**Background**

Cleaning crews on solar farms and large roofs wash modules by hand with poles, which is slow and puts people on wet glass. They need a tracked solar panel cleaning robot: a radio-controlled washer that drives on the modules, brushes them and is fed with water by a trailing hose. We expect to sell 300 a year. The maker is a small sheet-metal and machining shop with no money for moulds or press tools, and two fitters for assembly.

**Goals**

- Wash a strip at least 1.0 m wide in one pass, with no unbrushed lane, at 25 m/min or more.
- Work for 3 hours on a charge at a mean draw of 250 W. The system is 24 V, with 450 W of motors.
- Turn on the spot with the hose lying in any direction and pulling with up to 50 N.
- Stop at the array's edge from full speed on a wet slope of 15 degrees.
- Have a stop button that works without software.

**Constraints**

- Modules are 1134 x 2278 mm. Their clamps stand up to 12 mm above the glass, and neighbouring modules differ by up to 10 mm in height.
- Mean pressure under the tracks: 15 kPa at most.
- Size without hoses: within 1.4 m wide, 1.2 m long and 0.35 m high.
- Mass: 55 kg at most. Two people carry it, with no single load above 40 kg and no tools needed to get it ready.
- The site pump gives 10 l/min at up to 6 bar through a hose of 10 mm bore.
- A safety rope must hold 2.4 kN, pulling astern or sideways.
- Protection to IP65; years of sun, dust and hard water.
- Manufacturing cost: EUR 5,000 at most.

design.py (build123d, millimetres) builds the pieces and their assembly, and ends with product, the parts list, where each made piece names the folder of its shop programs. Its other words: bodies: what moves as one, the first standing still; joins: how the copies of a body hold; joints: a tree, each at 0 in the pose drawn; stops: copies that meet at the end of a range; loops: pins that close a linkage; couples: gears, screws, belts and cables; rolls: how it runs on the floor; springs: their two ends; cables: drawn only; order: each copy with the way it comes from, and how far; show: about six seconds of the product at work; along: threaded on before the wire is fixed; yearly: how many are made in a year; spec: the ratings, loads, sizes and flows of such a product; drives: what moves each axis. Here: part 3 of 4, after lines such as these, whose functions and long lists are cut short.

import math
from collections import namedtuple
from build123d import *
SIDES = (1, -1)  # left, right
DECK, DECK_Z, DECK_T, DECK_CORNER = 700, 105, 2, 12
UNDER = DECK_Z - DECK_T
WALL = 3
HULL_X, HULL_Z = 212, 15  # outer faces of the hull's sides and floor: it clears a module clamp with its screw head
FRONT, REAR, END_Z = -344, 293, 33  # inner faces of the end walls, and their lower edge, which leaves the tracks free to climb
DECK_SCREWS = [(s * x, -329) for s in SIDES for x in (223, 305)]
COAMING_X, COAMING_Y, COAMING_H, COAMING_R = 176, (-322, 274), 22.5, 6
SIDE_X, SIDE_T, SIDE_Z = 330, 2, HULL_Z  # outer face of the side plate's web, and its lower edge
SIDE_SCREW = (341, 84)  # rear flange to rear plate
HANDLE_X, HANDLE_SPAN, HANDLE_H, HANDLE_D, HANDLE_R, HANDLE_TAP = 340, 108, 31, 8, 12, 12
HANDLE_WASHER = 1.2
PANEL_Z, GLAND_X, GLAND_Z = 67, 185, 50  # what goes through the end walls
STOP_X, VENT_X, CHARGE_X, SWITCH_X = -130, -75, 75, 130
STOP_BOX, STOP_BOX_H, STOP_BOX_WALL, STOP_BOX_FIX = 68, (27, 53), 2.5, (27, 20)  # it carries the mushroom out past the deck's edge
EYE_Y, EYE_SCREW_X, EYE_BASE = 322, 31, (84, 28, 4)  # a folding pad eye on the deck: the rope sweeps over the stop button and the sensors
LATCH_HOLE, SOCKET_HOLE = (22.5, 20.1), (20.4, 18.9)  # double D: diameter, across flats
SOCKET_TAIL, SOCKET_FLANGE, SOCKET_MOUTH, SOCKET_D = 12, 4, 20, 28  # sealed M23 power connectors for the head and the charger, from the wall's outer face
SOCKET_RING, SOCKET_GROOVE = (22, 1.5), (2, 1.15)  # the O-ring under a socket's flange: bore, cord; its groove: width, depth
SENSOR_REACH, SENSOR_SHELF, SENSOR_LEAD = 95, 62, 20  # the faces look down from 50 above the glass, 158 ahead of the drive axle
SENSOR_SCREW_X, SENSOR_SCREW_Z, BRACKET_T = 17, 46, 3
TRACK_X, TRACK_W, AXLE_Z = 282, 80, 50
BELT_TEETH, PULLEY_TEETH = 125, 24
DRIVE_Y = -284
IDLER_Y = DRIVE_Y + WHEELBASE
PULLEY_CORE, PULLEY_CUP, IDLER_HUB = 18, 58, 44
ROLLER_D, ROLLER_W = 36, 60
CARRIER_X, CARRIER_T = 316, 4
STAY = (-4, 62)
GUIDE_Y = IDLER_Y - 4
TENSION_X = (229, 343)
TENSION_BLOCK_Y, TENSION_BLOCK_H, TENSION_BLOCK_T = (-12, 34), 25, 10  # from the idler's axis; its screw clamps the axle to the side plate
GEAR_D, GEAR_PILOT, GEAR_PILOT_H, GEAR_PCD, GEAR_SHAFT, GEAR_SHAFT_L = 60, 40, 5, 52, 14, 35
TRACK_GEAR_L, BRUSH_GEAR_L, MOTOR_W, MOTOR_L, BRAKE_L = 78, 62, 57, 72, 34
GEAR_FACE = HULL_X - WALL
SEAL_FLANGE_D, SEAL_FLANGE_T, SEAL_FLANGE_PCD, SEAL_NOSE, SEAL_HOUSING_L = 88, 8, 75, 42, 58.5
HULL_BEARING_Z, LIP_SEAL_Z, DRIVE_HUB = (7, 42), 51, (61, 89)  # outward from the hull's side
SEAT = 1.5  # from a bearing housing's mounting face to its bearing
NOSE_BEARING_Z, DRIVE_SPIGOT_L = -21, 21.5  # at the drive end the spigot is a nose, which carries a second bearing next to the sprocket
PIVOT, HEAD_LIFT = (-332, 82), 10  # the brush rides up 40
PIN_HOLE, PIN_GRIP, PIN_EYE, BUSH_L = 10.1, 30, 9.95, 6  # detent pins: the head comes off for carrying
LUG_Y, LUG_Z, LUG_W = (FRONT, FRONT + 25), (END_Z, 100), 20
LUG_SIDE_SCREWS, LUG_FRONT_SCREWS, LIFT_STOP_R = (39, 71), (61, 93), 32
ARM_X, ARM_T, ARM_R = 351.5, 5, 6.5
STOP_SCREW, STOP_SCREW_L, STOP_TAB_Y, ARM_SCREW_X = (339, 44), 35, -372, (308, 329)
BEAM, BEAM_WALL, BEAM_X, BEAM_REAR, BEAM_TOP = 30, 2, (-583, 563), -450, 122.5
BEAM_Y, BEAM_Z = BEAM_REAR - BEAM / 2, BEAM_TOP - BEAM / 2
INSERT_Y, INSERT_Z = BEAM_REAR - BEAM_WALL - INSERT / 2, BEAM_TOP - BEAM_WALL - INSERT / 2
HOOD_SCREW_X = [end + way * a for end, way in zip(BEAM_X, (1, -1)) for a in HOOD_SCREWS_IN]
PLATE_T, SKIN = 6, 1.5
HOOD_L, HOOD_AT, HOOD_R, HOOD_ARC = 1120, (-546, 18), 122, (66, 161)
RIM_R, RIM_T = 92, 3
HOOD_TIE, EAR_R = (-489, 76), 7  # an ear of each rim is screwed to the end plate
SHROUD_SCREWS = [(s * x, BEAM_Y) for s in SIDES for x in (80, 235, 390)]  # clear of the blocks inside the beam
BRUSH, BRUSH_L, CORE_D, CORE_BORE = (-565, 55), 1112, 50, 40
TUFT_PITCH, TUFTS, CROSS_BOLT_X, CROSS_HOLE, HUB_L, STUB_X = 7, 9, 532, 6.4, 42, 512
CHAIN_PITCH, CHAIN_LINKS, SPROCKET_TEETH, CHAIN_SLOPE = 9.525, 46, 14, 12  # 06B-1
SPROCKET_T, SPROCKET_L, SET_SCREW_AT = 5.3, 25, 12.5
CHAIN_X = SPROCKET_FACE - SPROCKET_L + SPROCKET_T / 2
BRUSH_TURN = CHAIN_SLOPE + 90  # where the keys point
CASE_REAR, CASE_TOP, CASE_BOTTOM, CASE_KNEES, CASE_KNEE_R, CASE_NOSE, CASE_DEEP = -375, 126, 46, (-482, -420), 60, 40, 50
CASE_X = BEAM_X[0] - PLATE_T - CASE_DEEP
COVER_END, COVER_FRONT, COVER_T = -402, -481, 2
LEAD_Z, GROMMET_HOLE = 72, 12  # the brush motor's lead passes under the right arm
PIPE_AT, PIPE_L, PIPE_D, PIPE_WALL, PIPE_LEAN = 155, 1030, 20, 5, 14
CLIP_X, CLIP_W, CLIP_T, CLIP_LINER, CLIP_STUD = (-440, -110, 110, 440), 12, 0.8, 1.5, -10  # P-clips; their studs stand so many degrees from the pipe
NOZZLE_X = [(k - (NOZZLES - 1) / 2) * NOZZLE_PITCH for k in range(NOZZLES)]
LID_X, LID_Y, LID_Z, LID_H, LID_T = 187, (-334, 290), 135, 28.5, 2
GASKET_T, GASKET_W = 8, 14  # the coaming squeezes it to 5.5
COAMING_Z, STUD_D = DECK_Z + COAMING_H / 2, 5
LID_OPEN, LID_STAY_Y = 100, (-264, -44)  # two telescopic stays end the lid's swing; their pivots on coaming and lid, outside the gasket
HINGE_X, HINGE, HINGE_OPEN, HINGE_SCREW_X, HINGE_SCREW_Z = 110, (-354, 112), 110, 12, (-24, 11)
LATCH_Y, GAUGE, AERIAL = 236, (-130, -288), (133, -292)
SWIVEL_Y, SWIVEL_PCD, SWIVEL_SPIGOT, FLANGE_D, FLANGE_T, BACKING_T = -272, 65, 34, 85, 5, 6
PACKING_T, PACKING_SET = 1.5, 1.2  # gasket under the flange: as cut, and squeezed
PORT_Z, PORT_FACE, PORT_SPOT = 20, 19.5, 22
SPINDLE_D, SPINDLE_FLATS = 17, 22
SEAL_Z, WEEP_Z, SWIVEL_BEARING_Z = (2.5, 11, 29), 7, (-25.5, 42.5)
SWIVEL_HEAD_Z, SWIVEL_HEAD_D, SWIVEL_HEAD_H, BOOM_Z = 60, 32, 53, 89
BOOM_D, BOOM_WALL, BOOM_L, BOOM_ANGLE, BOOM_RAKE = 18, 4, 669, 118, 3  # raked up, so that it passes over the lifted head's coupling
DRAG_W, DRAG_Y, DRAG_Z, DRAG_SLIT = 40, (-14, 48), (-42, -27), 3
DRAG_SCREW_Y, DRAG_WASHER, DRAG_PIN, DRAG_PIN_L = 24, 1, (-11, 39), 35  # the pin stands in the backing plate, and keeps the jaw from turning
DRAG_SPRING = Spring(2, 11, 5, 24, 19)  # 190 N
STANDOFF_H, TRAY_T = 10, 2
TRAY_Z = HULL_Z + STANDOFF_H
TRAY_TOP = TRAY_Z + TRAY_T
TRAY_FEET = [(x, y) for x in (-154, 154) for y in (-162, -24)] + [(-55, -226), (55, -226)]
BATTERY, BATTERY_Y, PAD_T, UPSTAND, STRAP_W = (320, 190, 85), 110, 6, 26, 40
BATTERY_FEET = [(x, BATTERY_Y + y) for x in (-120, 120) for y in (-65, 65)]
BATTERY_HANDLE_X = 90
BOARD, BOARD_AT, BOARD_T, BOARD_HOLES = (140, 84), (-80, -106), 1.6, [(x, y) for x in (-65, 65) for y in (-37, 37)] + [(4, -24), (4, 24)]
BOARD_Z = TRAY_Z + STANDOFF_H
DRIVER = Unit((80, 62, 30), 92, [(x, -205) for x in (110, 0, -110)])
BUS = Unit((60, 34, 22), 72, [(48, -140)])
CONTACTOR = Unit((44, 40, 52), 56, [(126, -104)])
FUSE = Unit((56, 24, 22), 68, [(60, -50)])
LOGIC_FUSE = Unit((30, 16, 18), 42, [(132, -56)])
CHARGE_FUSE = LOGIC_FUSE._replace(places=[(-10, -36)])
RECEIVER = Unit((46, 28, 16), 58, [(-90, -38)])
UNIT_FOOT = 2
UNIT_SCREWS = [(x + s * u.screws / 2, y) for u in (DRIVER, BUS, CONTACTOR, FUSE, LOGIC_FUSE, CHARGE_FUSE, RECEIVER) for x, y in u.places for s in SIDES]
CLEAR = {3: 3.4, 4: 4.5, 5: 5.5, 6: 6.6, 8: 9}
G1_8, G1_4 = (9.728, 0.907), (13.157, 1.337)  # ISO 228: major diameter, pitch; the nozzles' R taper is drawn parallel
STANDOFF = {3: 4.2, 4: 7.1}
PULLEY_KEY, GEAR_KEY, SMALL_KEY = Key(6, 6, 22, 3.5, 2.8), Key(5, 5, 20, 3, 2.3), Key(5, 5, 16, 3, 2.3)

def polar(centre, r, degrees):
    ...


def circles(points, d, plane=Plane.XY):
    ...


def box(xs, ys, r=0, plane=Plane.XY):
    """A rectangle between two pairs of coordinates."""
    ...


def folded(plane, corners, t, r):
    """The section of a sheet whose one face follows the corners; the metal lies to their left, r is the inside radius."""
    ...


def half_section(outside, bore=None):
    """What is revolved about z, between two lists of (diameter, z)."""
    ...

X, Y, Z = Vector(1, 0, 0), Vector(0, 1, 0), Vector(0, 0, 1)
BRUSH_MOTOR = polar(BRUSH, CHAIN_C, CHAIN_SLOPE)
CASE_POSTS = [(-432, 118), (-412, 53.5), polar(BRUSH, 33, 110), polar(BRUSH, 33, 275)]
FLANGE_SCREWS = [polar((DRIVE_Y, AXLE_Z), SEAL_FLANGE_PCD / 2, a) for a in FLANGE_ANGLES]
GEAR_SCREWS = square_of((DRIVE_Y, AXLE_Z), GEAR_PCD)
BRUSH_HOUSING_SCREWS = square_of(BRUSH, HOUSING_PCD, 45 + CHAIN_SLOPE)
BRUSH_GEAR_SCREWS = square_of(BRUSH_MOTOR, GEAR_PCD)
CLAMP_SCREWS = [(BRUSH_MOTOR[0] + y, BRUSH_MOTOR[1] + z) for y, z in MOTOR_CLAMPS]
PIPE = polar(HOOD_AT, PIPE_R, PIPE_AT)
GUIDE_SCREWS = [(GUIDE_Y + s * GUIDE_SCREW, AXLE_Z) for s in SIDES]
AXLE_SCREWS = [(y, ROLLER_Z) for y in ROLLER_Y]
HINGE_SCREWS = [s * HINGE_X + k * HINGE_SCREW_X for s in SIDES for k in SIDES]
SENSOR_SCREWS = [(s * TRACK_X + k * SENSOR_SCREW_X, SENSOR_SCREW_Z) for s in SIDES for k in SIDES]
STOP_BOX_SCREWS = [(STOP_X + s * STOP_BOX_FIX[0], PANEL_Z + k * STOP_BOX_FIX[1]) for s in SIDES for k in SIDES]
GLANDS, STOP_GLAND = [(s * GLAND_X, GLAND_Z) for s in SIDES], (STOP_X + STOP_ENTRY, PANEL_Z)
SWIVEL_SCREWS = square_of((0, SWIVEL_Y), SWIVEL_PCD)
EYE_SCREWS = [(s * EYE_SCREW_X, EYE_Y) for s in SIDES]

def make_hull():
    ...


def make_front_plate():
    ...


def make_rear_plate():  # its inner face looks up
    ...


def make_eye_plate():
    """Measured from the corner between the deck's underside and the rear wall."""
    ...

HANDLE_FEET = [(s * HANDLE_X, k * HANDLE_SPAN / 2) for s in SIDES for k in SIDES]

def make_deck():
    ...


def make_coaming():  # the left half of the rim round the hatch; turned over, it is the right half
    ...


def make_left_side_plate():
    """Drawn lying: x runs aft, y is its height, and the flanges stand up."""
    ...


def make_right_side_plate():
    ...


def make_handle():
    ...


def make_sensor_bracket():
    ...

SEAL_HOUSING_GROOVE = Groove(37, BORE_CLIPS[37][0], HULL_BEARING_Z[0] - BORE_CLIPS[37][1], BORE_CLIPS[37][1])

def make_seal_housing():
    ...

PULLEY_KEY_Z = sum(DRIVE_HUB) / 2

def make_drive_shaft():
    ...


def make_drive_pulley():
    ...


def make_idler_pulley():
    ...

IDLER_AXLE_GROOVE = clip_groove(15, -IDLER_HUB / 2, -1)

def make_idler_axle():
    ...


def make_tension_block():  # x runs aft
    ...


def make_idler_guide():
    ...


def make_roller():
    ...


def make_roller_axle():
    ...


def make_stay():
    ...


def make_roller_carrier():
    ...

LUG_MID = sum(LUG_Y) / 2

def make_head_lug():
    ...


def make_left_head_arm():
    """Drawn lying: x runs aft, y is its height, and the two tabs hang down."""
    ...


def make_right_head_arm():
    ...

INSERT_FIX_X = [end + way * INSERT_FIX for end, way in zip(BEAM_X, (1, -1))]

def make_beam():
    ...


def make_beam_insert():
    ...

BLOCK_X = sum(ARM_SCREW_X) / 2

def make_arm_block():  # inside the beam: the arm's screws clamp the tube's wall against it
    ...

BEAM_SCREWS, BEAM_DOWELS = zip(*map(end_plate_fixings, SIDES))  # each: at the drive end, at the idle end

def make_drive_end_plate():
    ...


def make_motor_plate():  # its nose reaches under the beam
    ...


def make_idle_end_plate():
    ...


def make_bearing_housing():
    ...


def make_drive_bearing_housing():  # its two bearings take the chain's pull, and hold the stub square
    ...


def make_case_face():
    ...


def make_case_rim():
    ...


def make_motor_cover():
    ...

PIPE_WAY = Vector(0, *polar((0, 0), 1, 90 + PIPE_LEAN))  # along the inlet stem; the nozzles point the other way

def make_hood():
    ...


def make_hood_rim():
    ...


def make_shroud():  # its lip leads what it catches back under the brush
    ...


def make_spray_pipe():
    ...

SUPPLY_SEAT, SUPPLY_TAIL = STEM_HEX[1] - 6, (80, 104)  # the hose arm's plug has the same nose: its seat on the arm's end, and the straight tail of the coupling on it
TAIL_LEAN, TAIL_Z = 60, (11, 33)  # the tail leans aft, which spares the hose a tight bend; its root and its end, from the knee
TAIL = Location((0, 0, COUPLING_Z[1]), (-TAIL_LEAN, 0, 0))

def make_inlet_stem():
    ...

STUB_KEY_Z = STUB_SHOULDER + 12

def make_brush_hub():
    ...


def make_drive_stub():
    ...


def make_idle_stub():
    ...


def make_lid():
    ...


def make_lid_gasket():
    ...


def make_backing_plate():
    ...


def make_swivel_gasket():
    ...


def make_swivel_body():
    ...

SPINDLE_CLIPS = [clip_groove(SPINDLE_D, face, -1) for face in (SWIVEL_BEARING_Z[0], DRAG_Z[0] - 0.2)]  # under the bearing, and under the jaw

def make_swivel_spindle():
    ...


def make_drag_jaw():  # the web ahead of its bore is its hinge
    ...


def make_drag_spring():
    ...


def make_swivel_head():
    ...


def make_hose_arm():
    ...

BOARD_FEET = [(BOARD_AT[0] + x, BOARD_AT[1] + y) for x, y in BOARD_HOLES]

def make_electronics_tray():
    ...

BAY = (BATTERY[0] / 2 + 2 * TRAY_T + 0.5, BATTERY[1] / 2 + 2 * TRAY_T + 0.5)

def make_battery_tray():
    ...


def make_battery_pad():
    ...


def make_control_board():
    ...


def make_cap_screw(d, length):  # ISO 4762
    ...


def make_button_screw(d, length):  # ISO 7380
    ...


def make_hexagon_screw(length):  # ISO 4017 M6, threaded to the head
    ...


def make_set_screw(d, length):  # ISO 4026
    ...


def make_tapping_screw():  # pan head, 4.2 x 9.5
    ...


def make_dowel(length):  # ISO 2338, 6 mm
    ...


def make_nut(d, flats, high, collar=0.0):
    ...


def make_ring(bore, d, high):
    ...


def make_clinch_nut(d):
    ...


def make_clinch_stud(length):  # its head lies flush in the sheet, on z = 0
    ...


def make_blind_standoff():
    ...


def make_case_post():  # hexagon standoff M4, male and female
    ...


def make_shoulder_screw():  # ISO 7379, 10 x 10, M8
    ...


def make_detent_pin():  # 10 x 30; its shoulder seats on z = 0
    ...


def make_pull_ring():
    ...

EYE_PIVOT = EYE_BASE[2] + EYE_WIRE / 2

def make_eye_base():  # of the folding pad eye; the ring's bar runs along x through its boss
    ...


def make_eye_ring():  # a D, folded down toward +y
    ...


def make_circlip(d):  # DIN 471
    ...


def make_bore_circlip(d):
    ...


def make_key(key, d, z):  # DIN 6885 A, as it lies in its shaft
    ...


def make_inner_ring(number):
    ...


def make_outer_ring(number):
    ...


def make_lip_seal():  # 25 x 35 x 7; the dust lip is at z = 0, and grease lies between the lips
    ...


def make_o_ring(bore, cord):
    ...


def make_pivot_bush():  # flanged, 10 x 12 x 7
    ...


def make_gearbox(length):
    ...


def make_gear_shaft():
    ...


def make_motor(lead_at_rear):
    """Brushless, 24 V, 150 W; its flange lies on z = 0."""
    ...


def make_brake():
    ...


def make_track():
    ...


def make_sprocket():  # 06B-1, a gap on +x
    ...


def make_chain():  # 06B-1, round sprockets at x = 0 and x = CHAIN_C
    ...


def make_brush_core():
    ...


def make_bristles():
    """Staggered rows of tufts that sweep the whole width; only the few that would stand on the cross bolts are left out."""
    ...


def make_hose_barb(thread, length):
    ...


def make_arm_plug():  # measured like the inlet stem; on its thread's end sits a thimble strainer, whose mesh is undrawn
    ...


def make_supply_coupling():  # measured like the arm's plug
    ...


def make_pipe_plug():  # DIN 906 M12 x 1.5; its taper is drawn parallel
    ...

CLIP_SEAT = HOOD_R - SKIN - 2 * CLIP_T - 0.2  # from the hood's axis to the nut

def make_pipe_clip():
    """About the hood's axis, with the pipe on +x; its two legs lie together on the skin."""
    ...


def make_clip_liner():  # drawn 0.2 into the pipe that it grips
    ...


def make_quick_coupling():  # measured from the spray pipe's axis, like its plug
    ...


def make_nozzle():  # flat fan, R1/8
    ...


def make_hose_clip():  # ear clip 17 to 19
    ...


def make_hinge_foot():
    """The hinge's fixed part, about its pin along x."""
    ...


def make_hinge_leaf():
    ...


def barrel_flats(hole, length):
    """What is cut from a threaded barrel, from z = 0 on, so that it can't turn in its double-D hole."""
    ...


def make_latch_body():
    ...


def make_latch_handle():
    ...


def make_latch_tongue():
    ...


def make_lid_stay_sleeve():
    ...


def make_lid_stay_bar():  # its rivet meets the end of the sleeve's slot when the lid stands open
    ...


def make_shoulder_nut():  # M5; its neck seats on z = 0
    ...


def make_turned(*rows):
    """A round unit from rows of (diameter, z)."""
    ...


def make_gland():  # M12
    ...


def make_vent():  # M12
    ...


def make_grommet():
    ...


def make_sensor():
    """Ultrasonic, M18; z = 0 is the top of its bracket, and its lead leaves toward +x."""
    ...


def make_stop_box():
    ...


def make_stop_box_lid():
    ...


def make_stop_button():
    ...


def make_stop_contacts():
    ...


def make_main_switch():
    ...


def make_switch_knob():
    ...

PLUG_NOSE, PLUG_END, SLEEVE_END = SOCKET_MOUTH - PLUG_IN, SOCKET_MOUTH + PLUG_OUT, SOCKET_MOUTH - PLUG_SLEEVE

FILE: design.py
def make_panel_socket():  # M23 x 1 on a tail of M20 x 1.5; z = 0 is the wall's outer face
    (bore, _), (wide, deep) = SOCKET_RING, SOCKET_GROOVE
    with BuildPart() as socket:
        revolve(half_section([(20, -SOCKET_TAIL), (20, 0), (SOCKET_D, 0), (SOCKET_D, SOCKET_FLANGE), (23, SOCKET_FLANGE), (23, SOCKET_MOUTH),
                              (21, SOCKET_MOUTH), (20, SOCKET_MOUTH - 0.5), (20, PLUG_NOSE)]), Axis.Z)
        add(make_ring(bore, bore + 2 * wide, deep), mode=Mode.SUBTRACT)
        add(barrel_flats(SOCKET_HOLE, -SOCKET_TAIL), mode=Mode.SUBTRACT)
    return socket.part


def make_socket_cap():
    with BuildPart() as cap:
        revolve(half_section([(23.2, SOCKET_MOUTH), (23.2, SLEEVE_END), (SOCKET_D, SLEEVE_END), (SOCKET_D, SOCKET_MOUTH + 2), (SOCKET_D - 2, SOCKET_MOUTH + 3)]), Axis.Z)
    return cap.part


def make_head_plug():
    with BuildPart() as plug:
        revolve(half_section([(19.7, PLUG_NOSE), (19.7, SOCKET_MOUTH + 0.2), (23.2, SOCKET_MOUTH + 0.2), (23.2, SLEEVE_END), (SOCKET_D, SLEEVE_END), (SOCKET_D, SLEEVE_END + 22),
                              (25, SLEEVE_END + 22), (25, PLUG_END - 16), (21, PLUG_END - 14), (21, PLUG_END - 3), (15, PLUG_END)]), Axis.Z)
    return plug.part


def make_unit(unit, terminals, size):
    """A cased unit on a foot with two screw holes; terminals of that size stand on its top."""
    length, wide, high = unit.size
    with BuildPart() as case:
        with BuildSketch():
            RectangleRounded(unit.screws + 11, min(wide, 30), 2)
            add(circles([(s * unit.screws / 2, 0) for s in SIDES], CLEAR[4]), mode=Mode.SUBTRACT)
        extrude(amount=UNIT_FOOT)
        extrude(box((-length / 2, length / 2), (-wide / 2, wide / 2), 2), high)
        with Locations(*[(x, y, high) for x, y in terminals]):
            Box(*size, 2 * TERMINAL_H)
    return case.part


TERMINAL_H = 5
DRIVER_TERMINALS = {"motor": (0, -21), "power": (22, 21), "signal": (-22, 21)}
BUS_TERMINALS = {"right driver": (-22, -8), "brush driver": (-6, -8), "left driver": (10, -8), "plus": (23, -8), "minus": (-6, 8), "board": (-22, 8), "charge": (10, 8)}
CONTACTOR_TERMINALS = {"in": (13, 11), "out": (13, -11), "coil plus": (-13, 11), "coil minus": (-13, -11)}
FUSE_TERMINALS = {"in": (-20, 0), "out": (20, 0)}
LOGIC_FUSE_TERMINALS = {"in": (-9, 0), "out": (9, 0)}
RECEIVER_TERMINALS = {"board": (14, 0), "aerial": (-14, 0)}
BATTERY_PLUG, BATTERY_POLES = (50, -BATTERY[1] / 2 - 12, 67), 7
BATTERY_LOOP = [(-85, 0), (-65, 0), (-45, 10), (45, 10), (65, 0), (85, 0)]


def make_battery():
    with BuildPart() as battery:
        Box(*BATTERY, align=(Align.CENTER, Align.CENTER, Align.MIN))
        fillet(battery.edges().filter_by(Axis.Z), 6)
        chamfer(battery.edges().group_by(Axis.Z)[-1], 2)
        with Locations((BATTERY_PLUG[0], BATTERY_PLUG[1] + 6, BATTERY_PLUG[2])):
            Box(26, 12, 12)  # XT90 plug
        for s in SIDES:  # two loops of webbing, riveted to its case, to lift it by
            extrude(folded(Plane((s * BATTERY_HANDLE_X, 0, BATTERY[2]), Y, X), BATTERY_LOOP, 1.5, 8), 12.5, both=True)
    return battery.part


def make_strap():
    """Hook-and-loop strap round battery and tray."""
    top, side = TRAY_T + PAD_T + BATTERY[2], BATTERY[1] / 2
    half = [(BAY[1], 0), (BAY[1], UPSTAND), (side + 0.1, top)]
    with BuildPart() as strap:
        with BuildSketch(Plane.YZ):
            inside = Polygon(*half, *[(-y, z) for y, z in half[::-1]], align=None)
            offset(amount=1.5)
            add(inside, mode=Mode.SUBTRACT)
        extrude(amount=STRAP_W / 2, both=True)
    return strap.part


# ================================================================ where the copies stand; left ones come first
def facing(at, way, x=None):
    return Plane(origin=at, x_dir=x, z_dir=way).location


def across(way, x, y, z, turn=90):
    """z points along way times +x; the piece's x lies at turn degrees from +y toward +z."""
    return facing((x, y, z), X * way, (0, *polar((0, 0), 1, turn)))


def both(x, points, way=1, turn=90):
    """At x on both sides; z points outward, or inward with way = -1."""
    return [across(s * way, s * x, *p, turn) for s in SIDES for p in points]


def lying(x):
    return Plane.YZ.offset(x).location


def on_wall(points, y, way):
    return [facing((x, y, z), Y * way, X) for x, z in points]


def upright(points, z, way=1):
    return [facing((x, y, z), Z * way, X) for x, y in points]


DRIVE, IDLER = [(DRIVE_Y, AXLE_Z)], [(IDLER_Y, AXLE_Z)]
WEB, BOW, STERN = SIDE_X - SIDE_T, FRONT - WALL, REAR + WALL
SIDE_SCREWS = [(s * SIDE_SCREW[0], SIDE_SCREW[1]) for s in SIDES]
SENSORS = [(s * TRACK_X, y) for y in (BOW - SENSOR_REACH, STERN + SENSOR_REACH) for s in SIDES]
FOOT_SCREWS, LEAF_SCREWS = ([(x, HINGE[1] + z) for x in HINGE_SCREWS] for z in HINGE_SCREW_Z)
ARM_SCREWS = [(s * x, BEAM_Z) for s in SIDES for x in ARM_SCREW_X]
STOP_SCREWS = [(s * STOP_SCREW[0], STOP_SCREW[1]) for s in SIDES]
BRUSH_SEATS = (BEAM_X[0], BEAM_X[1] + PLATE_T)
BRUSH_WAY = Vector(0, *polar((0, 0), 1, BRUSH_TURN))
AT_PIPE = facing((0, *PIPE), PIPE_WAY, X)
AT_TAIL = AT_PIPE * TAIL
AT_SWIVEL = Location((0, SWIVEL_Y, LID_Z + PACKING_SET))
AT_SPINDLE = AT_SWIVEL * Rot(0, 0, BOOM_ANGLE)
AT_BOOM = AT_SPINDLE * Pos(0, 0, BOOM_Z) * Rot(0, -BOOM_RAKE, 0)
AT_DRAG = AT_SWIVEL * Pos(0, 0, sum(DRAG_Z) / 2)
AT_CLIPS = [across(1, x, *HOOD_AT, PIPE_AT) for x in CLIP_X]
AT_PINS = both(ARM_X + BUSH_L + 0.3, [PIVOT], turn=0)
AT_STOP = on_wall([(STOP_X, PANEL_Z)], STERN, 1)[0]

SOCKETS = on_wall([(0, PANEL_Z)], BOW, -1) + on_wall([(CHARGE_X, PANEL_Z)], STERN, 1)
CLIP_WAY = Vector(0, *polar((0, 0), 1, PIPE_AT + CLIP_STUD))
MOTOR_FACE = BEAM_X[0] + PLATE_T
TIE_GAPS = (-BEAM_X[0] - HOOD_L / 2, BEAM_X[1] - HOOD_L / 2)
AT_INLET, AT_OUTLET = AT_BOOM * facing((BOOM_L, 0, 0), X, Z), AT_SWIVEL * facing((0, -PORT_FACE, PORT_Z), -Y, X)
AT_SUPPLY = AT_INLET * Pos(0, 0, -SUPPLY_SEAT)
AT_SPROCKETS = [across(way, CHAIN_X, *p, BRUSH_TURN) for way, p in ((-1, BRUSH), (1, BRUSH_MOTOR))]
AT_STUBS = both(CROSS_BOLT_X, [BRUSH], turn=BRUSH_TURN)
AT_LID_STAYS = both(COAMING_X, [(LID_STAY_Y[0], COAMING_Z)], turn=0)
DRAG_SEATS = (DRAG_W / 2 + DRAG_WASHER, DRAG_W / 2 + DRAG_WASHER + DRAG_SPRING.fitted_length)  # the spring's two ends
AT_BATTERY = Vector(0, BATTERY_Y, TRAY_TOP + PAD_T)


def at_clips(r):
    """On the line of each pipe clip's stud, r from the hood's axis, with z inward."""
    return [facing(Vector(x, *HOOD_AT) + CLIP_WAY * r, -CLIP_WAY, X) for x in CLIP_X]


def on_drag_screw(x):
    """On the line of the jaw's screw, with z pointing away from the slit."""
    return AT_DRAG * facing((x, DRAG_SCREW_Y, 0), X * math.copysign(1, x), Y)


def two_a_wheel(points, hub, wide):
    """Bearings at both ends of a wheel's hub: the inboard ones, then the outboard ones."""
    return both(TRACK_X - hub / 2, points) + both(TRACK_X + hub / 2 - wide, points)


AT = {
    "Hull": [Location()],
    "Front plate": on_wall([(0, 0)], FRONT, -1),
    "Rear plate": on_wall([(0, 0)], STERN, -1),
    "Deck": [Location((0, 0, UNDER))],
    "Coaming": [Location((0, 0, COAMING_Z), (0, a, 0)) for a in (0, 180)],
    "Coaming stud": both(COAMING_X - WALL, [(LID_STAY_Y[0], COAMING_Z)]),
    "Deck screw": upright(DECK_SCREWS, DECK_Z),
    "Clinch nut M5": upright(DECK_SCREWS, UNDER - WALL, -1) + on_wall(SIDE_SCREWS, REAR - SIDE_T, -1) + both(GEAR_FACE, FLANGE_SCREWS, -1),
    "Wall clinch nut": on_wall(SENSOR_SCREWS + FOOT_SCREWS, FRONT, 1) + on_wall(SENSOR_SCREWS + STOP_BOX_SCREWS, REAR, -1),
    "Floor standoff": upright(TRAY_FEET + BATTERY_FEET, HULL_Z),
    "Left side plate": [lying(WEB)],
    "Right side plate": [lying(-WEB)],
    "Side screw": on_wall(SIDE_SCREWS, STERN, 1),
    "Handle": upright([(s * HANDLE_X, 0) for s in SIDES], DECK_Z + HANDLE_WASHER),
    "Handle washer": upright(HANDLE_FEET, DECK_Z),
    "Handle screw": upright(HANDLE_FEET, UNDER - SIDE_T, -1),
    "Rope eye": upright([(0, EYE_Y)], DECK_Z + EYE_PIVOT),
    "Rope eye base": upright([(0, EYE_Y)], DECK_Z),
    "Eye plate": upright([(0, STERN)], UNDER),
    "Rope eye screw": upright(EYE_SCREWS, DECK_Z + EYE_BASE[2]),
    "Rope eye nut": upright(EYE_SCREWS, UNDER - WALL, -1),
    # track drives
    "Track gearbox": both(GEAR_FACE, DRIVE),
    "Track motor": both(GEAR_FACE - TRACK_GEAR_L, DRIVE),
    "Track brake": both(GEAR_FACE - TRACK_GEAR_L - MOTOR_L, DRIVE),
    "Track motor shaft": both(GEAR_FACE, DRIVE),
    "Seal housing": both(HULL_X, DRIVE),
    "Flange screw": both(HULL_X + SEAL_FLANGE_T, FLANGE_SCREWS),
    "Gearbox screw": both(HULL_X + SEAL_FLANGE_T, GEAR_SCREWS),
    "Lip seal": both(HULL_X + LIP_SEAL_Z + 7, DRIVE, -1),
    "Hull bearing inner": (hulls := [at for z in HULL_BEARING_Z for at in both(HULL_X + z, DRIVE)]),
    "Hull bearing outer": hulls,
    "Hull circlip": both(HULL_X + SEAL_HOUSING_GROOVE.z, DRIVE),
    "Drive shaft": both(HULL_X, DRIVE),
    "Pulley key": both(HULL_X, DRIVE),
    "Drive pulley": both(TRACK_X, DRIVE),
    "Pulley circlip": both(HULL_X + DRIVE_HUB[1], DRIVE),
    "Track": [across(1, s * TRACK_X, DRIVE_Y, AXLE_Z, 0) for s in SIDES],
    # idlers and rollers
    "Idler pulley": both(TRACK_X, IDLER, turn=90 + 180 / PULLEY_TEETH),
    "Idler axle": both(TRACK_X, IDLER, turn=0),
    "Idler bearing inner": two_a_wheel(IDLER, IDLER_HUB, 9),
    "Idler bearing outer": two_a_wheel(IDLER, IDLER_HUB, 9),
    "Idler circlip": both(TRACK_X + IDLER_AXLE_GROOVE.z, IDLER),
    "Idler guide": both(HULL_X, [(GUIDE_Y, AXLE_Z)], turn=0) + both(SIDE_X, [(GUIDE_Y, AXLE_Z)], turn=0),
    "Inner guide screw": both(GEAR_FACE, GUIDE_SCREWS, -1),
    "Outer guide screw": both(WEB, GUIDE_SCREWS, -1),
    "Tension screw": on_wall([(s * TENSION_X[0], AXLE_Z) for s in SIDES], STERN, 1),
    "Outer tension screw": on_wall([(s * TENSION_X[1], AXLE_Z) for s in SIDES], STERN, 1),
    "Tension block": both(TENSION_X[1], IDLER, turn=0),
    "Idler clamp screw": both(TENSION_X[1] + TENSION_BLOCK_T / 2, IDLER),
    "Roller": both(TRACK_X, AXLE_SCREWS),
    "Roller axle": both(TRACK_X, AXLE_SCREWS),
    "Roller bearing inner": two_a_wheel(AXLE_SCREWS, ROLLER_W, 8),
    "Roller bearing outer": two_a_wheel(AXLE_SCREWS, ROLLER_W, 8),
    "Roller circlip": both(TRACK_X + ROLLER_W / 2 + 0.1, AXLE_SCREWS),
    "Roller carrier": [lying(CARRIER_X), lying(-CARRIER_X - CARRIER_T)],
    "Stay": both(TRACK_X, [STAY]),
    "Axle screw": both(GEAR_FACE, AXLE_SCREWS + [STAY], -1),
    "Carrier screw": both(CARRIER_X + CARRIER_T, AXLE_SCREWS),
    "Stay spacer": both(CARRIER_X + CARRIER_T, [STAY]),
    "Stay screw": both(SIDE_X, [STAY]),
    # head mount
    "Head lug": upright([(s * (SIDE_X + LUG_W / 2), LUG_MID) for s in SIDES], 0),
    "Lug side screw": both(WEB, [(PIVOT[0], z) for z in LUG_SIDE_SCREWS], -1),
    "Lug front screw": on_wall([(s * (SIDE_X + LUG_W / 2), z) for s in SIDES for z in LUG_FRONT_SCREWS], BOW, -1),
    "Pivot pin": AT_PINS,
    "Pull ring": [at * Pos(0, 0, PIN_EYE) * Rot(90 * s, 0, 0) * Pos(0, 0, -PIN_EYE) for at, s in zip(AT_PINS, SIDES)],  # hanging down
    "Lift stop": both(SIDE_X + LUG_W, [(PIVOT[0], PIVOT[1] - LIFT_STOP_R)]),
    "Pivot bush": both(ARM_X, [PIVOT], -1),
    "Left head arm": [lying(ARM_X)],
    "Right head arm": [lying(-ARM_X)],
    "Stop screw": on_wall(STOP_SCREWS, BOW - STOP_SCREW_L, -1),
    "Stop nut": on_wall(STOP_SCREWS, STOP_TAB_Y, 1),
    "Arm screw": on_wall(ARM_SCREWS, BEAM_REAR + ARM_T, 1),
    "Arm block": upright([(s * BLOCK_X, INSERT_Y) for s in SIDES], BEAM_Z),
    # head
    "Beam": [Location((0, BEAM_Y, BEAM_Z))],
    "Beam insert": [Location((x, INSERT_Y, INSERT_Z), (0, 0, a)) for x, a in zip(BEAM_X, (0, 180))],
    "Insert screw": on_wall([(x, INSERT_Z) for x in INSERT_FIX_X], BEAM_REAR, 1),
    "Drive end plate": [lying(BEAM_X[0] - PLATE_T)],
    "Idle end plate": [lying(BEAM_X[1])],
    "Beam screw": [across(way, x + way * PLATE_T, *p) for x, way, points in zip(BEAM_X, (-1, 1), BEAM_SCREWS) for p in points],
    "Beam dowel": [across(way, x - way * 10, *p) for x, way, points in zip(BEAM_X, (-1, 1), BEAM_DOWELS) for p in points],
    "Drive bearing housing": [across(1, BRUSH_SEATS[0], *BRUSH, CHAIN_SLOPE)],
    "Bearing housing": [across(1, BRUSH_SEATS[1], *BRUSH, CHAIN_SLOPE)],
    "Housing screw": [across(-1, x - PLATE_T, *p) for x in BRUSH_SEATS for p in BRUSH_HOUSING_SCREWS],
    "Main bearing inner": (mains := [across(1, x + SEAT, *BRUSH) for x in BRUSH_SEATS]),
    "Main bearing outer": mains,
    "Nose bearing inner": (nose := [across(1, BRUSH_SEATS[0] + NOSE_BEARING_Z, *BRUSH)]),
    "Nose bearing outer": nose,
    "Housing circlip": [at * Pos(0, 0, 12) for at in mains],
    "Shaft circlip": [across(way, x + SEAT + 6 + 6 * way, *BRUSH) for x, way in zip(BRUSH_SEATS, (1, -1))] + [across(-1, BRUSH_SEATS[0] + NOSE_BEARING_Z, *BRUSH)],
    "Brush core": [across(1, 0, *BRUSH, BRUSH_TURN)],
    "Bristles": [across(1, 0, *BRUSH, BRUSH_TURN)],
    "Brush hub": AT_STUBS,
    "Idle stub": AT_STUBS[:1],
    "Drive stub": AT_STUBS[1:],
    "Stub key": AT_STUBS[1:],
    "Cross bolt": [at * facing((CORE_D / 2, 0, 0), X) for at in AT_STUBS],
    "Cross nut": [at * facing((-CORE_D / 2, 0, 0), -X) for at in AT_STUBS],
    "Motor plate": [lying(BEAM_X[0]) * Pos(*BRUSH_MOTOR)],
    "Motor clamp screw": [across(-1, BEAM_X[0] - PLATE_T, *p) for p in CLAMP_SCREWS],
    "Brush gearbox": [across(-1, MOTOR_FACE, *BRUSH_MOTOR)],
    "Brush motor": [across(-1, MOTOR_FACE + BRUSH_GEAR_L, *BRUSH_MOTOR)],
    "Brush motor shaft": [across(-1, MOTOR_FACE, *BRUSH_MOTOR, BRUSH_TURN)],
    "Brush motor screw": [across(-1, BEAM_X[0], *p) for p in BRUSH_GEAR_SCREWS],
    "Sprocket": AT_SPROCKETS,
    "Sprocket set screw": [at * facing((15, 0, SET_SCREW_AT), X) for at in AT_SPROCKETS],
    "Chain": [across(1, CHAIN_X, *BRUSH, CHAIN_SLOPE)],
    "Case post": [across(-1, BEAM_X[0] - PLATE_T, *p, 0) for p in CASE_POSTS],
    "Case face": [lying(CASE_X - SKIN)],
    "Case rim": [lying(CASE_X)],
    "Case screw": [across(-1, CASE_X - SKIN, *p) for p in CASE_POSTS],
    "Motor cover": [Location()],
    "Grommet": [across(1, COVER_END, BRUSH_MOTOR[0], LEAD_Z)],
    "Hood": [Location()],
    "Hood rim": [lying(HOOD_L / 2 - RIM_T), lying(-HOOD_L / 2)],
    "Hood screw": [Location((x, INSERT_Y, CASE_TOP if x < COVER_END else BEAM_TOP + SKIN)) for x in HOOD_SCREW_X],
    "Shroud": [Location()],
    "Shroud screw": upright(SHROUD_SCREWS, BEAM_TOP - BEAM - SKIN, -1),
    "Long tie spacer": [across(1, BEAM_X[0], *HOOD_TIE)],
    "Short tie spacer": [across(-1, BEAM_X[1], *HOOD_TIE)],
    "Long tie screw": [across(1, RIM_T - HOOD_L / 2, *HOOD_TIE)],
    "Short tie screw": [across(-1, HOOD_L / 2 - RIM_T, *HOOD_TIE)],
    "Hood stud": at_clips(HOOD_R - 0.03),
    "Pipe clip": AT_CLIPS,
    "Clip liner": [across(1, x - CLIP_W / 2, *PIPE) for x in CLIP_X],
    "Clip nut": at_clips(CLIP_SEAT),
    "Spray pipe": [AT_PIPE],
    "Pipe plug": both(PIPE_L / 2, [PIPE]),
    "Inlet stem": [AT_PIPE],
    "Quick coupling": [AT_PIPE],
    "Nozzle": [AT_PIPE * facing((x, 0, -PIPE_D / 2), -Z, X) for x in NOZZLE_X],
    # lid
    "Lid": [Location((0, 0, LID_Z))],
    "Lid gasket": [Location((0, 0, LID_Z - LID_T - GASKET_T))],
    "Lid clinch nut": on_wall(LEAF_SCREWS, LID_Y[0] + LID_T, 1),
    "Lid stay sleeve": AT_LID_STAYS,
    "Lid stay bar": AT_LID_STAYS,
    "Lid stay nut": AT_LID_STAYS + both(LID_X - LID_T, [(LID_STAY_Y[1], COAMING_Z)], -1, turn=0),
    "Lid stay screw": both(LID_X, [(LID_STAY_Y[1], COAMING_Z)]),
    "Hinge foot": [Location((s * HINGE_X, *HINGE)) for s in SIDES],
    "Hinge leaf": [Location((s * HINGE_X, *HINGE)) for s in SIDES],
    "Hinge foot screw": on_wall(FOOT_SCREWS, HINGE[0], -1),
    "Hinge leaf screw": on_wall(LEAF_SCREWS, LID_Y[0] - 4, -1),
    "Latch body": upright([(0, LATCH_Y)], LID_Z),
    "Latch nut": upright([(0, LATCH_Y)], LID_Z - LID_T, -1),
    "Latch handle": upright([(0, LATCH_Y)], LID_Z),
    "Latch tongue": upright([(0, LATCH_Y)], LID_Z),
    "Battery gauge": upright([GAUGE], LID_Z),
    "Gauge nut": upright([GAUGE], LID_Z - LID_T, -1),
    "Aerial": upright([AERIAL], LID_Z),
    "Aerial nut": upright([AERIAL], LID_Z - LID_T, -1),
    # swivel
    "Backing plate": upright([(0, SWIVEL_Y)], LID_Z - LID_T - BACKING_T),
    "Swivel gasket": upright([(0, SWIVEL_Y)], LID_Z),
    "Swivel body": [AT_SWIVEL],
    "Swivel screw": upright(SWIVEL_SCREWS, LID_Z + PACKING_SET + FLANGE_T),
    "Swivel O-ring": [AT_SWIVEL * Pos(0, 0, z) for z in SEAL_Z],
    "Swivel bearing inner": [AT_SWIVEL * Pos(0, 0, z) for z in SWIVEL_BEARING_Z],
    "Swivel bearing outer": [AT_SWIVEL * Pos(0, 0, z) for z in SWIVEL_BEARING_Z],
    "Swivel spindle": [AT_SPINDLE],
    "Spindle circlip": [AT_SPINDLE * Pos(0, 0, groove.z) for groove in SPINDLE_CLIPS],
    "Swivel head": [AT_SPINDLE * Pos(0, 0, SWIVEL_HEAD_Z)],
    "Hose arm": [AT_BOOM],
    "Arm collar": [AT_BOOM * facing((SWIVEL_HEAD_D / 2 + 0.65, 0, 0), X)],
    "Arm set screw": [AT_SPINDLE * Pos(0, 0, BOOM_Z + BOOM_D / 2 + 16.13)],
    "Drag jaw": [AT_DRAG],
    "Drag pin": upright([(DRAG_PIN[0], SWIVEL_Y + DRAG_PIN[1])], LID_Z - LID_T, -1),
    "Drag screw": [on_drag_screw(-DRAG_SEATS[0])],
    "Drag washer": [on_drag_screw(x) for x in (-DRAG_W / 2, DRAG_W / 2, DRAG_SEATS[1])],
    "Drag spring": [on_drag_screw(DRAG_SEATS[0])],
    "Drag nut": [on_drag_screw(DRAG_SEATS[1] + DRAG_WASHER)],
    "Arm plug": [AT_SUPPLY],
    "Supply coupling": [AT_SUPPLY],
    "Outlet barb": [AT_OUTLET],
    "Hose clip": [AT_SUPPLY * Pos(0, 0, SUPPLY_TAIL[0] + 6), AT_OUTLET * Pos(0, 0, 12), AT_TAIL * Pos(0, 0, TAIL_Z[0] + 5)],
    # electrics
    "Sensor bracket": [Location((s * TRACK_X, y, 0), (0, 0, a)) for y, a in ((BOW, 0), (STERN, 180)) for s in SIDES],
    "Bracket screw": on_wall(SENSOR_SCREWS, BOW - BRACKET_T, -1) + on_wall(SENSOR_SCREWS, STERN + BRACKET_T, 1),
    "Edge sensor": [Location((x, y, SENSOR_SHELF), (0, 0, 180 * (x > 0))) for x, y in SENSORS],
    "Sensor nut": upright(SENSORS, SENSOR_SHELF - BRACKET_T, -1),
    "Gland": on_wall(GLANDS, BOW, -1) + on_wall(GLANDS, STERN, 1) + on_wall([STOP_GLAND], REAR, -1),
    "Gland nut": on_wall(GLANDS, FRONT, 1) + on_wall(GLANDS, REAR, -1),
    "Vent": on_wall([(VENT_X, PANEL_Z)], STERN, 1),
    "Vent nut": on_wall([(VENT_X, PANEL_Z)], REAR, -1),
    "Stop gland nut": on_wall([STOP_GLAND], STERN, 1),
    "Stop box": [AT_STOP],
    "Stop box screw": on_wall(STOP_BOX_SCREWS, STERN + STOP_BOX_WALL, 1),
    "Stop box lid": [AT_STOP],
    "Stop button": [AT_STOP * Pos(0, 0, STOP_BOX_H[1])],
    "Stop button nut": on_wall([(STOP_X, PANEL_Z)], STERN + STOP_BOX_H[1] - STOP_BOX_WALL, -1),
    "Stop contacts": [AT_STOP * Pos(0, 0, STOP_BOX_H[1])],
    "Main switch": on_wall([(SWITCH_X, PANEL_Z)], STERN, 1),
    "Main switch nut": on_wall([(SWITCH_X, PANEL_Z)], STERN, 1),
    "Main switch knob": on_wall([(SWITCH_X, PANEL_Z)], STERN, 1),
    "Socket O-ring": [at * Pos(0, 0, SOCKET_GROOVE[1] / 2) for at in SOCKETS],
    "Head socket": SOCKETS[:1],
    "Head socket nut": on_wall([(0, PANEL_Z)], FRONT, 1),
    "Head plug": SOCKETS[:1],
    "Charge socket": SOCKETS[1:],
    "Charge socket nut": on_wall([(CHARGE_X, PANEL_Z)], REAR, -1),
    "Charge cap": SOCKETS[1:],
    "Electronics tray": [Location((0, 0, TRAY_Z))],
    "Tray screw": upright(TRAY_FEET + BATTERY_FEET, TRAY_TOP),
    "Tray clinch nut": upright(UNIT_SCREWS, TRAY_Z, -1),
    "Unit screw": upright(UNIT_SCREWS, TRAY_TOP + UNIT_FOOT),
    "Motor driver": upright(DRIVER.places, TRAY_TOP),
    "Bus block": upright(BUS.places, TRAY_TOP),
    "Contactor": upright(CONTACTOR.places, TRAY_TOP),
    "Fuse holder": upright(FUSE.places, TRAY_TOP),
    "Logic fuse": upright(LOGIC_FUSE.places, TRAY_TOP),
    "Charge fuse": upright(CHARGE_FUSE.places, TRAY_TOP),
    "Receiver": upright(RECEIVER.places, TRAY_TOP),
    "Board standoff": upright(BOARD_FEET, TRAY_Z),
    "Control board": upright([BOARD_AT], BOARD_Z),
    "Board screw": upright(BOARD_FEET, BOARD_Z + BOARD_T),
    "Battery tray": upright([(0, BATTERY_Y)], TRAY_Z),
    "Battery pad": upright([(0, BATTERY_Y)], TRAY_TOP),
    "Battery": [Location(AT_BATTERY)],
    "Battery strap": upright([(0, BATTERY_Y)], TRAY_Z),
}


def placed(name, piece):
    return [at * piece for at in AT[name]]


if __name__ == "__main__":
    assembly = Compound(children=[
        *placed("Hull", make_hull()),  # Hull
        *placed("Front plate", make_front_plate()),  # Front plate
        *placed("Rear plate", make_rear_plate()),  # Rear plate
        *placed("Deck", make_deck()),  # Deck
        *placed("Coaming", make_coaming()),  # Coaming
        *placed("Coaming stud", make_clinch_stud(10)),  # Coaming stud
        *placed("Deck screw", make_button_screw(5, 8)),  # Deck screw
        *placed("Clinch nut M5", make_clinch_nut(5)),  # Clinch nut M5
        *placed("Wall clinch nut", make_clinch_nut(4)),  # Wall clinch nut
        *placed("Floor standoff", make_blind_standoff()),  # Floor standoff
        *placed("Left side plate", make_left_side_plate()),  # Left side plate
        *placed("Right side plate", make_right_side_plate()),  # Right side plate
        *placed("Side screw", make_button_screw(5, 8)),  # Side screw
        *placed("Handle", make_handle()),  # Handle
        *placed("Handle washer", make_ring(5.3, 15, HANDLE_WASHER)),  # Handle washer
        *placed("Handle screw", make_button_screw(5, 16)),  # Handle screw
        *placed("Rope eye", make_eye_ring()),  # Rope eye
        *placed("Rope eye base", make_eye_base()),  # Rope eye base
        *placed("Eye plate", make_eye_plate()),  # Eye plate
        *placed("Rope eye screw", make_button_screw(8, 20)),  # Rope eye screw
        *placed("Rope eye nut", make_nut(8, 13, 6.8, 2.4)),  # Rope eye nut
        *placed("Track gearbox", make_gearbox(TRACK_GEAR_L)),  # Track gearbox
        *placed("Track motor", make_motor(False)),  # Track motor
        *placed("Track brake", make_brake()),  # Track brake
        *placed("Track motor shaft", make_gear_shaft()),  # Track motor shaft
        *placed("Seal housing", make_seal_housing()),  # Seal housing
        *placed("Flange screw", make_button_screw(5, 16)),  # Flange screw
        *placed("Gearbox screw", make_cap_screw(5, 20)),  # Gearbox screw
        *placed("Lip seal", make_lip_seal()),  # Lip seal
        *placed("Hull bearing inner", make_inner_ring("6805")),  # Hull bearing inner
        *placed("Hull bearing outer", make_outer_ring("6805")),  # Hull bearing outer
        *placed("Hull circlip", make_bore_circlip(37)),  # Hull circlip
        *placed("Drive shaft", make_drive_shaft()),  # Drive shaft
        *placed("Pulley key", make_key(PULLEY_KEY, 20, PULLEY_KEY_Z)),  # Pulley key
        *placed("Drive pulley", make_drive_pulley()),  # Drive pulley
        *placed("Pulley circlip", make_circlip(20)),  # Pulley circlip
        *placed("Track", make_track()),  # Track
        *placed("Idler pulley", make_idler_pulley()),  # Idler pulley
        *placed("Idler axle", make_idler_axle()),  # Idler axle
        *placed("Idler bearing inner", make_inner_ring("6002")),  # Idler bearing inner
        *placed("Idler bearing outer", make_outer_ring("6002")),  # Idler bearing outer
        *placed("Idler circlip", make_circlip(15)),  # Idler circlip
        *placed("Idler guide", make_idler_guide()),  # Idler guide
        *placed("Inner guide screw", make_button_screw(5, 10)),  # Inner guide screw
        *placed("Outer guide screw", make_button_screw(5, 8)),  # Outer guide screw
        *placed("Tension screw", make_hexagon_screw(90)),  # Tension screw
        *placed("Outer tension screw", make_hexagon_screw(60)),  # Outer tension screw
        *placed("Tension block", make_tension_block()),  # Tension block
        *placed("Idler clamp screw", make_button_screw(8, 25)),  # Idler clamp screw
        *placed("Roller", make_roller()),  # Roller
        *placed("Roller axle", make_roller_axle()),  # Roller axle
        *placed("Roller bearing inner", make_inner_ring("6001")),  # Roller bearing inner
        *placed("Roller bearing outer", make_outer_ring("6001")),  # Roller bearing outer
        *placed("Roller circlip", make_circlip(12)),  # Roller circlip
        *placed("Roller carrier", make_roller_carrier()),  # Roller carrier
        *placed("Stay", make_stay()),  # Stay
        *placed("Axle screw", make_button_screw(6, 16)),  # Axle screw
        *placed("Carrier screw", make_button_screw(6, 16)),  # Carrier screw
        *placed("Stay spacer", make_ring(6.4, 12, WEB - CARRIER_X - CARRIER_T)),  # Stay spacer
        *placed("Stay screw", make_button_screw(6, 25)),  # Stay screw
        *placed("Head lug", make_head_lug()),  # Head lug
        *placed("Lug side screw", make_button_screw(6, 16)),  # Lug side screw
        *placed("Lug front screw", make_button_screw(5, 16)),  # Lug front screw
        *placed("Pivot pin", make_detent_pin()),  # Pivot pin
        *placed("Pull ring", make_pull_ring()),  # Pull ring
        *placed("Lift stop", make_shoulder_screw()),  # Lift stop
        *placed("Pivot bush", make_pivot_bush()),  # Pivot bush
        *placed("Left head arm", make_left_head_arm()),  # Left head arm
        *placed("Right head arm", make_right_head_arm()),  # Right head arm
        *placed("Stop screw", make_hexagon_screw(STOP_SCREW_L)),  # Stop screw
        *placed("Stop nut", make_nut(6, 10, 5.2)),  # Stop nut
        *placed("Arm screw", make_cap_screw(6, 20)),  # Arm screw
        *placed("Arm block", make_arm_block()),  # Arm block
        *placed("Beam", make_beam()),  # Beam
        *placed("Beam insert", make_beam_insert()),  # Beam insert
        *placed("Insert screw", make_button_screw(5, 12)),  # Insert screw
        *placed("Drive end plate", make_drive_end_plate()),  # Drive end plate
        *placed("Idle end plate", make_idle_end_plate()),  # Idle end plate
        *placed("Beam screw", make_cap_screw(6, 20)),  # Beam screw
        *placed("Beam dowel", make_dowel(16)),  # Beam dowel
        *placed("Drive bearing housing", make_drive_bearing_housing()),  # Drive bearing housing
        *placed("Bearing housing", make_bearing_housing()),  # Bearing housing
        *placed("Housing screw", make_button_screw(5, 16)),  # Housing screw
        *placed("Main bearing inner", make_inner_ring("6004")),  # Main bearing inner
        *placed("Main bearing outer", make_outer_ring("6004")),  # Main bearing outer
        *placed("Nose bearing inner", make_inner_ring("6804")),  # Nose bearing inner
        *placed("Nose bearing outer", make_outer_ring("6804")),  # Nose bearing outer
        *placed("Housing circlip", make_bore_circlip(42)),  # Housing circlip
        *placed("Shaft circlip", make_circlip(20)),  # Shaft circlip
        *placed("Brush core", make_brush_core()),  # Brush core
        *placed("Bristles", make_bristles()),  # Bristles
        *placed("Brush hub", make_brush_hub()),  # Brush hub
        *placed("Idle stub", make_idle_stub()),  # Idle stub
        *placed("Drive stub", make_drive_stub()),  # Drive stub
        *placed("Stub key", make_key(SMALL_KEY, GEAR_SHAFT, STUB_KEY_Z)),  # Stub key
        *placed("Cross bolt", make_cap_screw(6, 60)),  # Cross bolt
        *placed("Cross nut", make_nut(6, 10, 5.2, 1.8)),  # Cross nut
        *placed("Motor plate", make_motor_plate()),  # Motor plate
        *placed("Motor clamp screw", make_button_screw(5, 12)),  # Motor clamp screw
        *placed("Brush gearbox", make_gearbox(BRUSH_GEAR_L)),  # Brush gearbox
        *placed("Brush motor", make_motor(True)),  # Brush motor
        *placed("Brush motor shaft", make_gear_shaft()),  # Brush motor shaft
        *placed("Brush motor screw", make_button_screw(5, 16)),  # Brush motor screw
        *placed("Sprocket", make_sprocket()),  # Sprocket
        *placed("Sprocket set screw", make_set_screw(5, 6)),  # Sprocket set screw
        *placed("Chain", make_chain()),  # Chain
        *placed("Case post", make_case_post()),  # Case post
        *placed("Case face", make_case_face()),  # Case face
        *placed("Case rim", make_case_rim()),  # Case rim
        *placed("Case screw", make_button_screw(4, 8)),  # Case screw
        *placed("Motor cover", make_motor_cover()),  # Motor cover
        *placed("Grommet", make_grommet()),  # Grommet
        *placed("Hood", make_hood()),  # Hood
        *placed("Hood rim", make_hood_rim()),  # Hood rim

        *placed("Hood screw", make_button_screw(5, 16)),  # Hood screw
        *placed("Shroud", make_shroud()),  # Shroud
        *placed("Shroud screw", make_tapping_screw()),  # Shroud screw
        *placed("Long tie spacer", make_ring(5.3, 10, TIE_GAPS[0])),  # Long tie spacer
        *placed("Short tie spacer", make_ring(5.3, 10, TIE_GAPS[1])),  # Short tie spacer
        *placed("Long tie screw", make_button_screw(5, 35)),  # Long tie screw
        *placed("Short tie screw", make_button_screw(5, 12)),  # Short tie screw
        *placed("Hood stud", make_clinch_stud(10)),  # Hood stud
        *placed("Pipe clip", make_pipe_clip()),  # Pipe clip
        *placed("Clip liner", make_clip_liner()),  # Clip liner
        *placed("Clip nut", make_nut(5, 8, 4.7, 1.5)),  # Clip nut
        *placed("Spray pipe", make_spray_pipe()),  # Spray pipe
        *placed("Pipe plug", make_pipe_plug()),  # Pipe plug
        *placed("Inlet stem", make_inlet_stem()),  # Inlet stem
        *placed("Quick coupling", make_quick_coupling()),  # Quick coupling
        *placed("Nozzle", make_nozzle()),  # Nozzle
        *placed("Lid", make_lid()),  # Lid
        *placed("Lid gasket", make_lid_gasket()),  # Lid gasket
        *placed("Lid clinch nut", make_clinch_nut(4)),  # Lid clinch nut
        *placed("Lid stay sleeve", make_lid_stay_sleeve()),  # Lid stay sleeve
        *placed("Lid stay bar", make_lid_stay_bar()),  # Lid stay bar
        *placed("Lid stay nut", make_shoulder_nut()),  # Lid stay nut
        *placed("Lid stay screw", make_button_screw(5, 8)),  # Lid stay screw
        *placed("Hinge foot", make_hinge_foot()),  # Hinge foot
        *placed("Hinge leaf", make_hinge_leaf()),  # Hinge leaf
        *placed("Hinge foot screw", make_button_screw(4, 12)),  # Hinge foot screw
        *placed("Hinge leaf screw", make_button_screw(4, 8)),  # Hinge leaf screw
        *placed("Latch body", make_latch_body()),  # Latch body
        *placed("Latch nut", make_nut(22, 27, 5)),  # Latch nut
        *placed("Latch handle", make_latch_handle()),  # Latch handle
        *placed("Latch tongue", make_latch_tongue()),  # Latch tongue
        *placed("Battery gauge", make_turned((36, -20), (36, 0), (45, 0), (45, 2.5), (41, 4))),  # Battery gauge
        *placed("Gauge nut", make_nut(36, 40, 5)),  # Gauge nut
        *placed("Aerial", make_turned((8, -10), (8, 0), (12, 0), (12, 3), (9, 4), (8, 25), (5, 27))),  # Aerial
        *placed("Aerial nut", make_nut(8, 11, 3)),  # Aerial nut
        *placed("Backing plate", make_backing_plate()),  # Backing plate
        *placed("Swivel gasket", make_swivel_gasket()),  # Swivel gasket
        *placed("Swivel body", make_swivel_body()),  # Swivel body
        *placed("Swivel screw", make_cap_screw(5, 16)),  # Swivel screw
        *placed("Swivel O-ring", make_o_ring(SPINDLE_D, 2)),  # Swivel O-ring
        *placed("Swivel bearing inner", make_inner_ring("6803")),  # Swivel bearing inner
        *placed("Swivel bearing outer", make_outer_ring("6803")),  # Swivel bearing outer
        *placed("Swivel spindle", make_swivel_spindle()),  # Swivel spindle
        *placed("Spindle circlip", make_circlip(SPINDLE_D)),  # Spindle circlip
        *placed("Swivel head", make_swivel_head()),  # Swivel head
        *placed("Hose arm", make_hose_arm()),  # Hose arm
        *placed("Arm collar", make_ring(BOOM_D + 0.1, 24, 6)),  # Arm collar
        *placed("Arm set screw", make_set_screw(6, 16)),  # Arm set screw
        *placed("Drag jaw", make_drag_jaw()),  # Drag jaw
        *placed("Drag pin", make_dowel(DRAG_PIN_L)),  # Drag pin
        *placed("Drag screw", make_cap_screw(5, 70)),  # Drag screw
        *placed("Drag washer", make_ring(5.3, 10, DRAG_WASHER)),  # Drag washer
        *placed("Drag spring", make_drag_spring()),  # Drag spring
        *placed("Drag nut", make_nut(5, 8, 4.7, 1.5)),  # Drag nut
        *placed("Arm plug", make_arm_plug()),  # Arm plug
        *placed("Supply coupling", make_supply_coupling()),  # Supply coupling
        *placed("Outlet barb", make_hose_barb(G1_4[0], 8)),  # Outlet barb
        *placed("Hose clip", make_hose_clip()),  # Hose clip
        *placed("Sensor bracket", make_sensor_bracket()),  # Sensor bracket
        *placed("Bracket screw", make_button_screw(4, 10)),  # Bracket screw
        *placed("Edge sensor", make_sensor()),  # Edge sensor
        *placed("Sensor nut", make_nut(18, 24, 4)),  # Sensor nut
        *placed("Gland", make_gland()),  # Gland
        *placed("Gland nut", make_nut(12, 18, 6)),  # Gland nut
        *placed("Vent", make_vent()),  # Vent
        *placed("Vent nut", make_nut(12, 18, 6)),  # Vent nut
        *placed("Stop gland nut", make_nut(12, 15, 3)),  # Stop gland nut
        *placed("Stop box", make_stop_box()),  # Stop box
        *placed("Stop box screw", make_button_screw(4, 8)),  # Stop box screw
        *placed("Stop box lid", make_stop_box_lid()),  # Stop box lid
        *placed("Stop button", make_stop_button()),  # Stop button
        *placed("Stop button nut", make_ring(22, 29, 6)),  # Stop button nut
        *placed("Stop contacts", make_stop_contacts()),  # Stop contacts
        *placed("Main switch", make_main_switch()),  # Main switch
        *placed("Main switch nut", make_nut(22, 27, 5)),  # Main switch nut
        *placed("Main switch knob", make_switch_knob()),  # Main switch knob
        *placed("Socket O-ring", make_o_ring(*SOCKET_RING)),  # Socket O-ring
        *placed("Head socket", make_panel_socket()),  # Head socket
        *placed("Head socket nut", make_nut(20, 24, 4)),  # Head socket nut
        *placed("Head plug", make_head_plug()),  # Head plug
        *placed("Charge socket", make_panel_socket()),  # Charge socket
        *placed("Charge socket nut", make_nut(20, 24, 4)),  # Charge socket nut
        *placed("Charge cap", make_socket_cap()),  # Charge cap
        *placed("Electronics tray", make_electronics_tray()),  # Electronics tray
        *placed("Tray screw", make_button_screw(4, 8)),  # Tray screw
        *placed("Tray clinch nut", make_clinch_nut(4)),  # Tray clinch nut
        *placed("Unit screw", make_button_screw(4, 8)),  # Unit screw
        *placed("Motor driver", make_unit(DRIVER, DRIVER_TERMINALS.values(), (24, 10))),  # Motor driver
        *placed("Bus block", make_unit(BUS, BUS_TERMINALS.values(), (10, 10))),  # Bus block
        *placed("Contactor", make_unit(CONTACTOR, CONTACTOR_TERMINALS.values(), (12, 12))),  # Contactor
        *placed("Fuse holder", make_unit(FUSE, FUSE_TERMINALS.values(), (12, 12))),  # Fuse holder
        *placed("Logic fuse", make_unit(LOGIC_FUSE, LOGIC_FUSE_TERMINALS.values(), (8, 8))),  # Logic fuse
        *placed("Charge fuse", make_unit(CHARGE_FUSE, LOGIC_FUSE_TERMINALS.values(), (8, 8))),  # Charge fuse
        *placed("Receiver", make_unit(RECEIVER, RECEIVER_TERMINALS.values(), (9, 9))),  # Receiver
        *placed("Board standoff", make_ring(3, STANDOFF[3], STANDOFF_H)),  # Board standoff
        *placed("Control board", make_control_board()),  # Control board
        *placed("Board screw", make_button_screw(3, 6)),  # Board screw
        *placed("Battery tray", make_battery_tray()),  # Battery tray
        *placed("Battery pad", make_battery_pad()),  # Battery pad
        *placed("Battery", make_battery()),  # Battery
        *placed("Battery strap", make_strap()),  # Battery strap
    ])


# ================================================================ the product
def each(*names):
    return [f"{name}-{k + 1}" for name in names for k in range(len(AT[name]))]


def some(name, *numbers):
    return [f"{name}-{k}" for k in numbers]


def span(name, first, last):
    return some(name, *range(first, last + 1))


def place_of(copy):
    name, _, number = copy.rpartition("-")
    return AT[name][int(number) - 1]


def beside(side, copies):
    return [copy for copy in copies if place_of(copy).position.X * side > 0]


def xyz(v):
    return [round(a, 3) for a in Vector(v)]


def joined(copies, hosts, how):
    """Each copy to its host; a single host takes them all."""
    return [[copy, hosts if isinstance(hosts, str) else hosts[k % len(hosts)], how] for k, copy in enumerate(copies)]


def thread(male, d, pitch, start, end):
    return {"male": male, "d": d, "pitch": pitch, "from": xyz(start), "to": xyz(end)}


def threads_of(*holes):
    return [thread(False, h.d, h.pitch, h.at, Vector(h.at) + Vector(h.along) * h.thread) for h in holes]


def male(d, pitch, z0, z1):
    return [thread(True, d, pitch, Z * z0, Z * z1)]


def female(d, pitch, z0, z1):
    return [thread(False, d, pitch, Z * z0, Z * z1)]


GREY, BLACK, BRIGHT, STAINLESS = "#555a68 paint", "#17181a paint", "aluminium", "stainless steel"
SHEET, BAR, TURNING = "aluminium 5052-H32", "aluminium 6061-T6", "stainless steel 303"
MADE = {
    **{name: (SHEET, GREY) for name in ("Hull", "Front plate", "Rear plate", "Deck", "Coaming", "Eye plate", "Left side plate", "Right side plate", "Case face", "Case rim", "Motor cover",
                                        "Hood", "Hood rim", "Shroud")},
    **{name: (SHEET, BRIGHT) for name in ("Sensor bracket", "Electronics tray", "Battery tray")},
    **{name: (BAR, BRIGHT) for name in ("Seal housing", "Drive pulley", "Idler pulley", "Idler guide", "Roller axle", "Roller carrier", "Stay", "Head lug", "Beam insert",
                                        "Arm block", "Backing plate", "Swivel body", "Hose arm", "Tension block", "Motor plate", "Spray pipe")},
    **{name: (BAR, GREY) for name in ("Beam", "Drive end plate", "Idle end plate", "Bearing housing", "Drive bearing housing")},
    **{name: (TURNING, STAINLESS) for name in ("Idler axle", "Drive stub", "Idle stub", "Swivel spindle", "Swivel head", "Inlet stem")},
    **{name: ("stainless steel 304", STAINLESS) for name in ("Handle", "Left head arm", "Right head arm", "Drag spring")},
    "Drive shaft": ("stainless steel 420", STAINLESS), "Lid": (SHEET, BLACK), "Lid gasket": ("foam", "black foam"), "Swivel gasket": ("rubber EPDM", "black rubber"), "Battery pad": ("rubber EPDM", "black rubber"),
    "Roller": ("acetal (POM)", "white plastic"), "Drag jaw": ("acetal (POM)", "white plastic"), "Brush hub": ("acetal (POM)", "black plastic"), "Control board": ("FR4", "green"),
}
